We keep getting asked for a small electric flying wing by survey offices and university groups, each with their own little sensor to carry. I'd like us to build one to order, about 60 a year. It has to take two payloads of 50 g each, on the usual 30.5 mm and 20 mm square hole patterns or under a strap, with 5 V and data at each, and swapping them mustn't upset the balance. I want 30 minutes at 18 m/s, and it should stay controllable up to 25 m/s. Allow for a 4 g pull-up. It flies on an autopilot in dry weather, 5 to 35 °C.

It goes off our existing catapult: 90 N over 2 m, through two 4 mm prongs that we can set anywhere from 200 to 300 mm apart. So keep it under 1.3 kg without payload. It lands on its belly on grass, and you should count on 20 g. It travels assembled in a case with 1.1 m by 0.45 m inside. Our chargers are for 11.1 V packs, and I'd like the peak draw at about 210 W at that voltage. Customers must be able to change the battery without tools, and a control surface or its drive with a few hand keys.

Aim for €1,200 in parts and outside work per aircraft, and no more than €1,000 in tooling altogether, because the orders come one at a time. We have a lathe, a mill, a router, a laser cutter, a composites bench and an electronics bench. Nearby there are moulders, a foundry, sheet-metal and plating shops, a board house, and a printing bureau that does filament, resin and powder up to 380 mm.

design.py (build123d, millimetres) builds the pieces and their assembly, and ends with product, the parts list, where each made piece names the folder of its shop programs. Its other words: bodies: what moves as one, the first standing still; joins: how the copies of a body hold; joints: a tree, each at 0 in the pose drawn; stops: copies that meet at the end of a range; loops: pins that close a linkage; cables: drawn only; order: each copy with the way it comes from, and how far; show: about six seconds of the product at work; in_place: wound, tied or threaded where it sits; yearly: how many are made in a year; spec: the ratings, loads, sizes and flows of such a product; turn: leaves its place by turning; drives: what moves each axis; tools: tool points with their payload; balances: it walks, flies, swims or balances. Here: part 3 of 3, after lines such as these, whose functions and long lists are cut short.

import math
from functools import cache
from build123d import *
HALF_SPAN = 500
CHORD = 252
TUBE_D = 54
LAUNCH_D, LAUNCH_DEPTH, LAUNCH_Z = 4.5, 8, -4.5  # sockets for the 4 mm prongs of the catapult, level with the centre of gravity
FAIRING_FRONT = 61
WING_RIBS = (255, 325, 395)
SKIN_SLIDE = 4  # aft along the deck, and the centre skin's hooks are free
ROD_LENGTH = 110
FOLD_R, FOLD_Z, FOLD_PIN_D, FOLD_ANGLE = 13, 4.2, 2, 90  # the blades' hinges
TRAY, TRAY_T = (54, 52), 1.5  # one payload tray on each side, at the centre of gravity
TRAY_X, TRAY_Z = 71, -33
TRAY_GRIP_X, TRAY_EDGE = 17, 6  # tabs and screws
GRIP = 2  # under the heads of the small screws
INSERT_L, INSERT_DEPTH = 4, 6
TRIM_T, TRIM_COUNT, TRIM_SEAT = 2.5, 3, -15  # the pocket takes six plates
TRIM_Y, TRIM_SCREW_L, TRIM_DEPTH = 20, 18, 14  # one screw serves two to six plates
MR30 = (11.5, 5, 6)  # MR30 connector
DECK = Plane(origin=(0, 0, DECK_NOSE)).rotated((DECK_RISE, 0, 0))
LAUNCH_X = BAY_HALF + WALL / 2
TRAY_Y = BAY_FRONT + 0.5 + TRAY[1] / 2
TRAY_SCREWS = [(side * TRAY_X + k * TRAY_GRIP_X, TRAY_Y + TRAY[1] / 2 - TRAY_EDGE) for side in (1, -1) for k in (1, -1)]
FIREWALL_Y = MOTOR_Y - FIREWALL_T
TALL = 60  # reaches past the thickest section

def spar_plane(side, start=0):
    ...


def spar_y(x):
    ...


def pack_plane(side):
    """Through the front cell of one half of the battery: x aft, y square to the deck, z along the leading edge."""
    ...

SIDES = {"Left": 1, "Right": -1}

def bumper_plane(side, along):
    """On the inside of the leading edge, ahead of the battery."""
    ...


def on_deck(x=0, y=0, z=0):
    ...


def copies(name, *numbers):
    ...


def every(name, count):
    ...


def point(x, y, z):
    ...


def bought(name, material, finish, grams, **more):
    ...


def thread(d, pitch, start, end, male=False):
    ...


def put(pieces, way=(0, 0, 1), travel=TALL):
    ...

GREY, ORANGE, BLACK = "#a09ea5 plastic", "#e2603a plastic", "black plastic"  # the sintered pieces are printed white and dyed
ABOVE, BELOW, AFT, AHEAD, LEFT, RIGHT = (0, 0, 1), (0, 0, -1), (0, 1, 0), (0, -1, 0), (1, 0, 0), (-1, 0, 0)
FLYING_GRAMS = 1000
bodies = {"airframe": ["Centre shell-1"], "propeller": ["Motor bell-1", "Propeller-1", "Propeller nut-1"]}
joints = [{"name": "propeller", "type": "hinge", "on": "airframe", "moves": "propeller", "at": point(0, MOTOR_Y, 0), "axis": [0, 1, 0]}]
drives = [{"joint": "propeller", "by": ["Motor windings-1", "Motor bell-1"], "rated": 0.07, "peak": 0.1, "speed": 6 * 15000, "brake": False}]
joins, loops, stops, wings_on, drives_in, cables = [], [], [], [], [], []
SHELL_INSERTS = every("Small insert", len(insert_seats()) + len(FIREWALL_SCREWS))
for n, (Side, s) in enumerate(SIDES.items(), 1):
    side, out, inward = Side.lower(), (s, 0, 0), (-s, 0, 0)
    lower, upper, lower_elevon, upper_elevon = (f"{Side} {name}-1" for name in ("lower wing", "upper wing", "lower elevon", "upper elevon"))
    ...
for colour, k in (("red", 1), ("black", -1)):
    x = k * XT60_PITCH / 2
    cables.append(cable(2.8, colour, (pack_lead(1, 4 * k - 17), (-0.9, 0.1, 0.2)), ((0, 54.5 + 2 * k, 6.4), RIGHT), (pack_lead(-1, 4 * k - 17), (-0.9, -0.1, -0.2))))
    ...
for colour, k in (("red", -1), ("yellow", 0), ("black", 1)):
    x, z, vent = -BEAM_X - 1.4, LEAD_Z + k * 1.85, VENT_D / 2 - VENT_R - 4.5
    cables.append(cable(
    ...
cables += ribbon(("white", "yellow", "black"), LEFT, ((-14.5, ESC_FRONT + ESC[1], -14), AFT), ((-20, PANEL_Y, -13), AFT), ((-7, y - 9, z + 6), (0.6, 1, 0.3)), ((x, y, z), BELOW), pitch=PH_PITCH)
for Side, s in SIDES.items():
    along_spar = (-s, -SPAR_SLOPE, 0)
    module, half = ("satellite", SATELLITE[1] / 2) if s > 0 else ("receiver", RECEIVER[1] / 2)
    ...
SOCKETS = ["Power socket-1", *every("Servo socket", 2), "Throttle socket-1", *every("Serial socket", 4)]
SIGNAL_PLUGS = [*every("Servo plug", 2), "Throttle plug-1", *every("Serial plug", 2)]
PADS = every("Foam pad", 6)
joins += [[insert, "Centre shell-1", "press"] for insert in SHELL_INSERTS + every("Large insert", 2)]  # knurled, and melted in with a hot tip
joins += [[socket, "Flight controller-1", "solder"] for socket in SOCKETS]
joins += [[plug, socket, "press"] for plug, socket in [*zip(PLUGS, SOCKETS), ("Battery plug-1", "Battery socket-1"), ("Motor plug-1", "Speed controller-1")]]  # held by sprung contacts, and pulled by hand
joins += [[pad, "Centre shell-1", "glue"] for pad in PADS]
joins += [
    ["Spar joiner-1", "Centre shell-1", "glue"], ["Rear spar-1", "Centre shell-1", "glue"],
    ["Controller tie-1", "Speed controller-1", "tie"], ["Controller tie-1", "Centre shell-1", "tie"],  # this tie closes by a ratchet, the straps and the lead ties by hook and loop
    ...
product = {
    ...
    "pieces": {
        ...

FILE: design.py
        "Skin screw": bought("knurled thumb screw M3 x 6, head 10 x 5, nylon", "pa66", BLACK, 0.5, threads=[thread(3, 0.5, (0, 0, 0), (0, 0, -GRIP - INSERT_L), male=True)]),
        "Magnet": {"bought": "MAGNET 6x2"},
        "Pushrod": {"bought": f"ROD M2x{ROD_LENGTH}"},
        "Small insert": {"bought": "INSERT M2x4"},
        "Large insert": {"bought": "INSERT M3x4"},
        **{name: {"bought": "ISO4762 M2x6"} for name in ("Frame screw", "Firewall screw", "Tray screw", "Socket screw", "Shaft screw")},
        "Arm screw": {"bought": "ISO4762 M2x10"},
        "Horn screw": {"bought": "ISO4762 M2x8"},
        "Link nut": {"bought": "ISO10511 M2"},
        "Rod nut": {"bought": "ISO4032 M2"},
        "Set screw": {"bought": "ISO4026 M2.5x3"},
        "Servo screw": {"bought": "ISO4762 M2x8"},
        "Motor screw": {"bought": "ISO7380 M3x5"},
        "Trim screw": {"bought": f"ISO7380 M3x{TRIM_SCREW_L}"},
    },
    "bodies": bodies,
    "joins": joins,
    "joints": joints,
    "stops": stops,
    "loops": loops,
    "drives": drives,
    "tools": [{"on": f"Tray-{n}", "at": point(s * TRAY_X, TRAY_Y - TRAY_EDGE / 2, TRAY_Z + TRAY_T), "payload_kg": 0.05} for n, s in enumerate(SIDES.values(), 1)],
    "balances": True,  # it flies
    "cables": cables,
    "order": [
        {"put": ["Centre shell-1"]},
        put([*SHELL_INSERTS[:-3], "Large insert-1"]),
        put(SHELL_INSERTS[-3:], AFT, 20),
        put("Large insert-2", DECK.z_dir, 20),
        *wings_on,
        {"group": "spars", "steps": [{"put": ["Spar joiner-1"]}, *[put(f"Main spar-{n}", tuple(spar_plane(s).z_dir)) for n, s in enumerate(SIDES.values(), 1)]]},
        put("@spars"),
        put("Rear spar-1"),
        *drives_in,
        {"group": "motor", "steps": [{"put": ["Firewall-1"]}, put(["Motor base-1", "Motor windings-1", "Motor bell-1"], AFT, 20), put(every("Motor screw", 4), AHEAD, 20)]},
        put("@motor", AFT, 30),
        put(every("Firewall screw", 3), AFT, 30),
        # The stiff power plug is pushed home on the bench, with an anvil under its socket's cups, so board and grommets bear none of it.
        # The speed controller's leads pass under the spar joiner, and are soldered into the plug's cups once both are in the shell.
        {"group": "flight controller", "steps": [{"put": ["Flight controller-1"]}, put(SOCKETS, travel=20), put("Power plug-1", travel=20), put(every("Grommet", 4), travel=10)]},
        put("@flight controller"),
        put(every("Board screw", 4)),
        put("Battery socket-1"),
        put(every("Socket screw", 2)),
        put("Speed controller-1"),
        {"put": ["Controller tie-1"], "in_place": "tied"},
        {"put": ["Motor plug-1"], "path": [[0.5 - MR30[2], 0, 0], [0, 0, TALL]]},
        put(PADS),
        put(["Satellite module-1", "Receiver-1"]),
        put(SIGNAL_PLUGS),
        {"put": every("Lead tie", 2), "in_place": "tied"},
        {"put": every("Tray", 2), "path": [[0, 4, 0], [0, 0, 3], [0, 18, 0], [0, 0, TALL]]},
        put(every("Tray screw", len(TRAY_SCREWS))),
        *[put(plate, travel=30) for plate in every("Trim plate", TRIM_COUNT)],
        put("Trim screw-1"),
        *[put(f"Battery-{n}", pack_plane(s).z_dir.cross(bumper_plane(s, 0).z_dir)) for n, s in enumerate(SIDES.values(), 1)],
        {"put": every("Battery strap", 2), "in_place": "tied"},
        {"group": "centre skin", "steps": [{"put": ["Centre skin-1"]}, put(copies("Magnet", 1, 2), DECK.z_dir, 10)]},
        {"put": ["@centre skin"], "path": [list(DECK.y_dir * SKIN_SLIDE), [0, 0, TALL]]},
        put("Skin screw-1", DECK.z_dir, 20),
        put("Battery plug-1"),
        {"group": "fairing", "steps": [{"put": ["Fairing-1"]}, put(copies("Magnet", 3, 4), tuple(-DECK.z_dir), 10)]},
        {"put": ["@fairing"], "turn": {"at": list(on_deck(0, FAIRING_FRONT).position), "axis": [1, 0, 0], "angle": 1.5}, "path": [list(DECK.y_dir * 5), [0, 0, 30]]},
        put(["Propeller-1", *every("Propeller blade", 2)], AFT, 30),
        put("Propeller nut-1", AFT, 30),
    ],
    "show": [
        {"move": {"left elevon": 22, "right elevon": 22}, "seconds": 0.7},
        {"move": {"left elevon": -22, "right elevon": -22}, "seconds": 0.9},
        {"move": {"left elevon": 3, "right elevon": 3, "propeller": 360}, "seconds": 0.9},
        {"move": {"left elevon": 14, "right elevon": 14, "propeller": 1260}, "seconds": 1, "steady": True},
        {"move": {"left elevon": 22, "right elevon": -18, "propeller": 2160}, "seconds": 1, "steady": True},
        {"move": {"left elevon": -18, "right elevon": 22, "propeller": 3060}, "seconds": 1, "steady": True},
        {"move": {"left elevon": 0, "right elevon": 0, "propeller": 3600}, "seconds": 0.9},
        {"move": {"left elevon": 12, "right elevon": 12, "left blade": FOLD_ANGLE, "right blade": FOLD_ANGLE}, "seconds": 0.7},
    ],
    "spec": {
        "size": [2 * HALF_SPAN, None, None], "grams": FLYING_GRAMS, "volts": 11.1, "watts": 210,
        "loads": [  # lift in a 4 g pull-up, full thrust, a stalled servo, pulling the battery's plug, the catapult, a tail strike, and the contents in a 20 g landing
            *[{"on": f"{Side} upper wing-1", "newtons": 10, "way": list(ABOVE), "at": point(s * WING_RIBS[1], spar_y(WING_RIBS[1]), 8)} for Side, s in SIDES.items()],
            {"on": "Centre skin-1", "newtons": 15, "way": list(ABOVE)},
            {"on": "Motor base-1", "newtons": 7.5, "way": list(AHEAD)},
            *[{"joint": f"{Side.lower()} elevon", "newton_metres": 0.27} for Side in SIDES],
            {"on": "Battery socket-1", "newtons": 40, "way": list(ABOVE)},
            *[{"on": "Centre shell-1", "newtons": 45, "way": list(AHEAD), "at": point(s * LAUNCH_X, CHORD - LAUNCH_DEPTH, LAUNCH_Z)} for s in SIDES.values()],
            {"on": "Centre shell-1", "newtons": 20, "way": list(ABOVE), "at": point(0, FIREWALL_Y, -TUBE_D / 2)},
            {"on": "Motor base-1", "newtons": 8.8, "way": list(BELOW)},
            {"on": f"Trim plate-{TRIM_COUNT}", "newtons": 60, "way": list(BELOW)},
            *[{"on": f"{name}-{n}", "newtons": newtons, "way": list(BELOW)} for name, newtons in (("Battery", 42), ("Tray", 10)) for n in (1, 2)],
        ],
    },
}
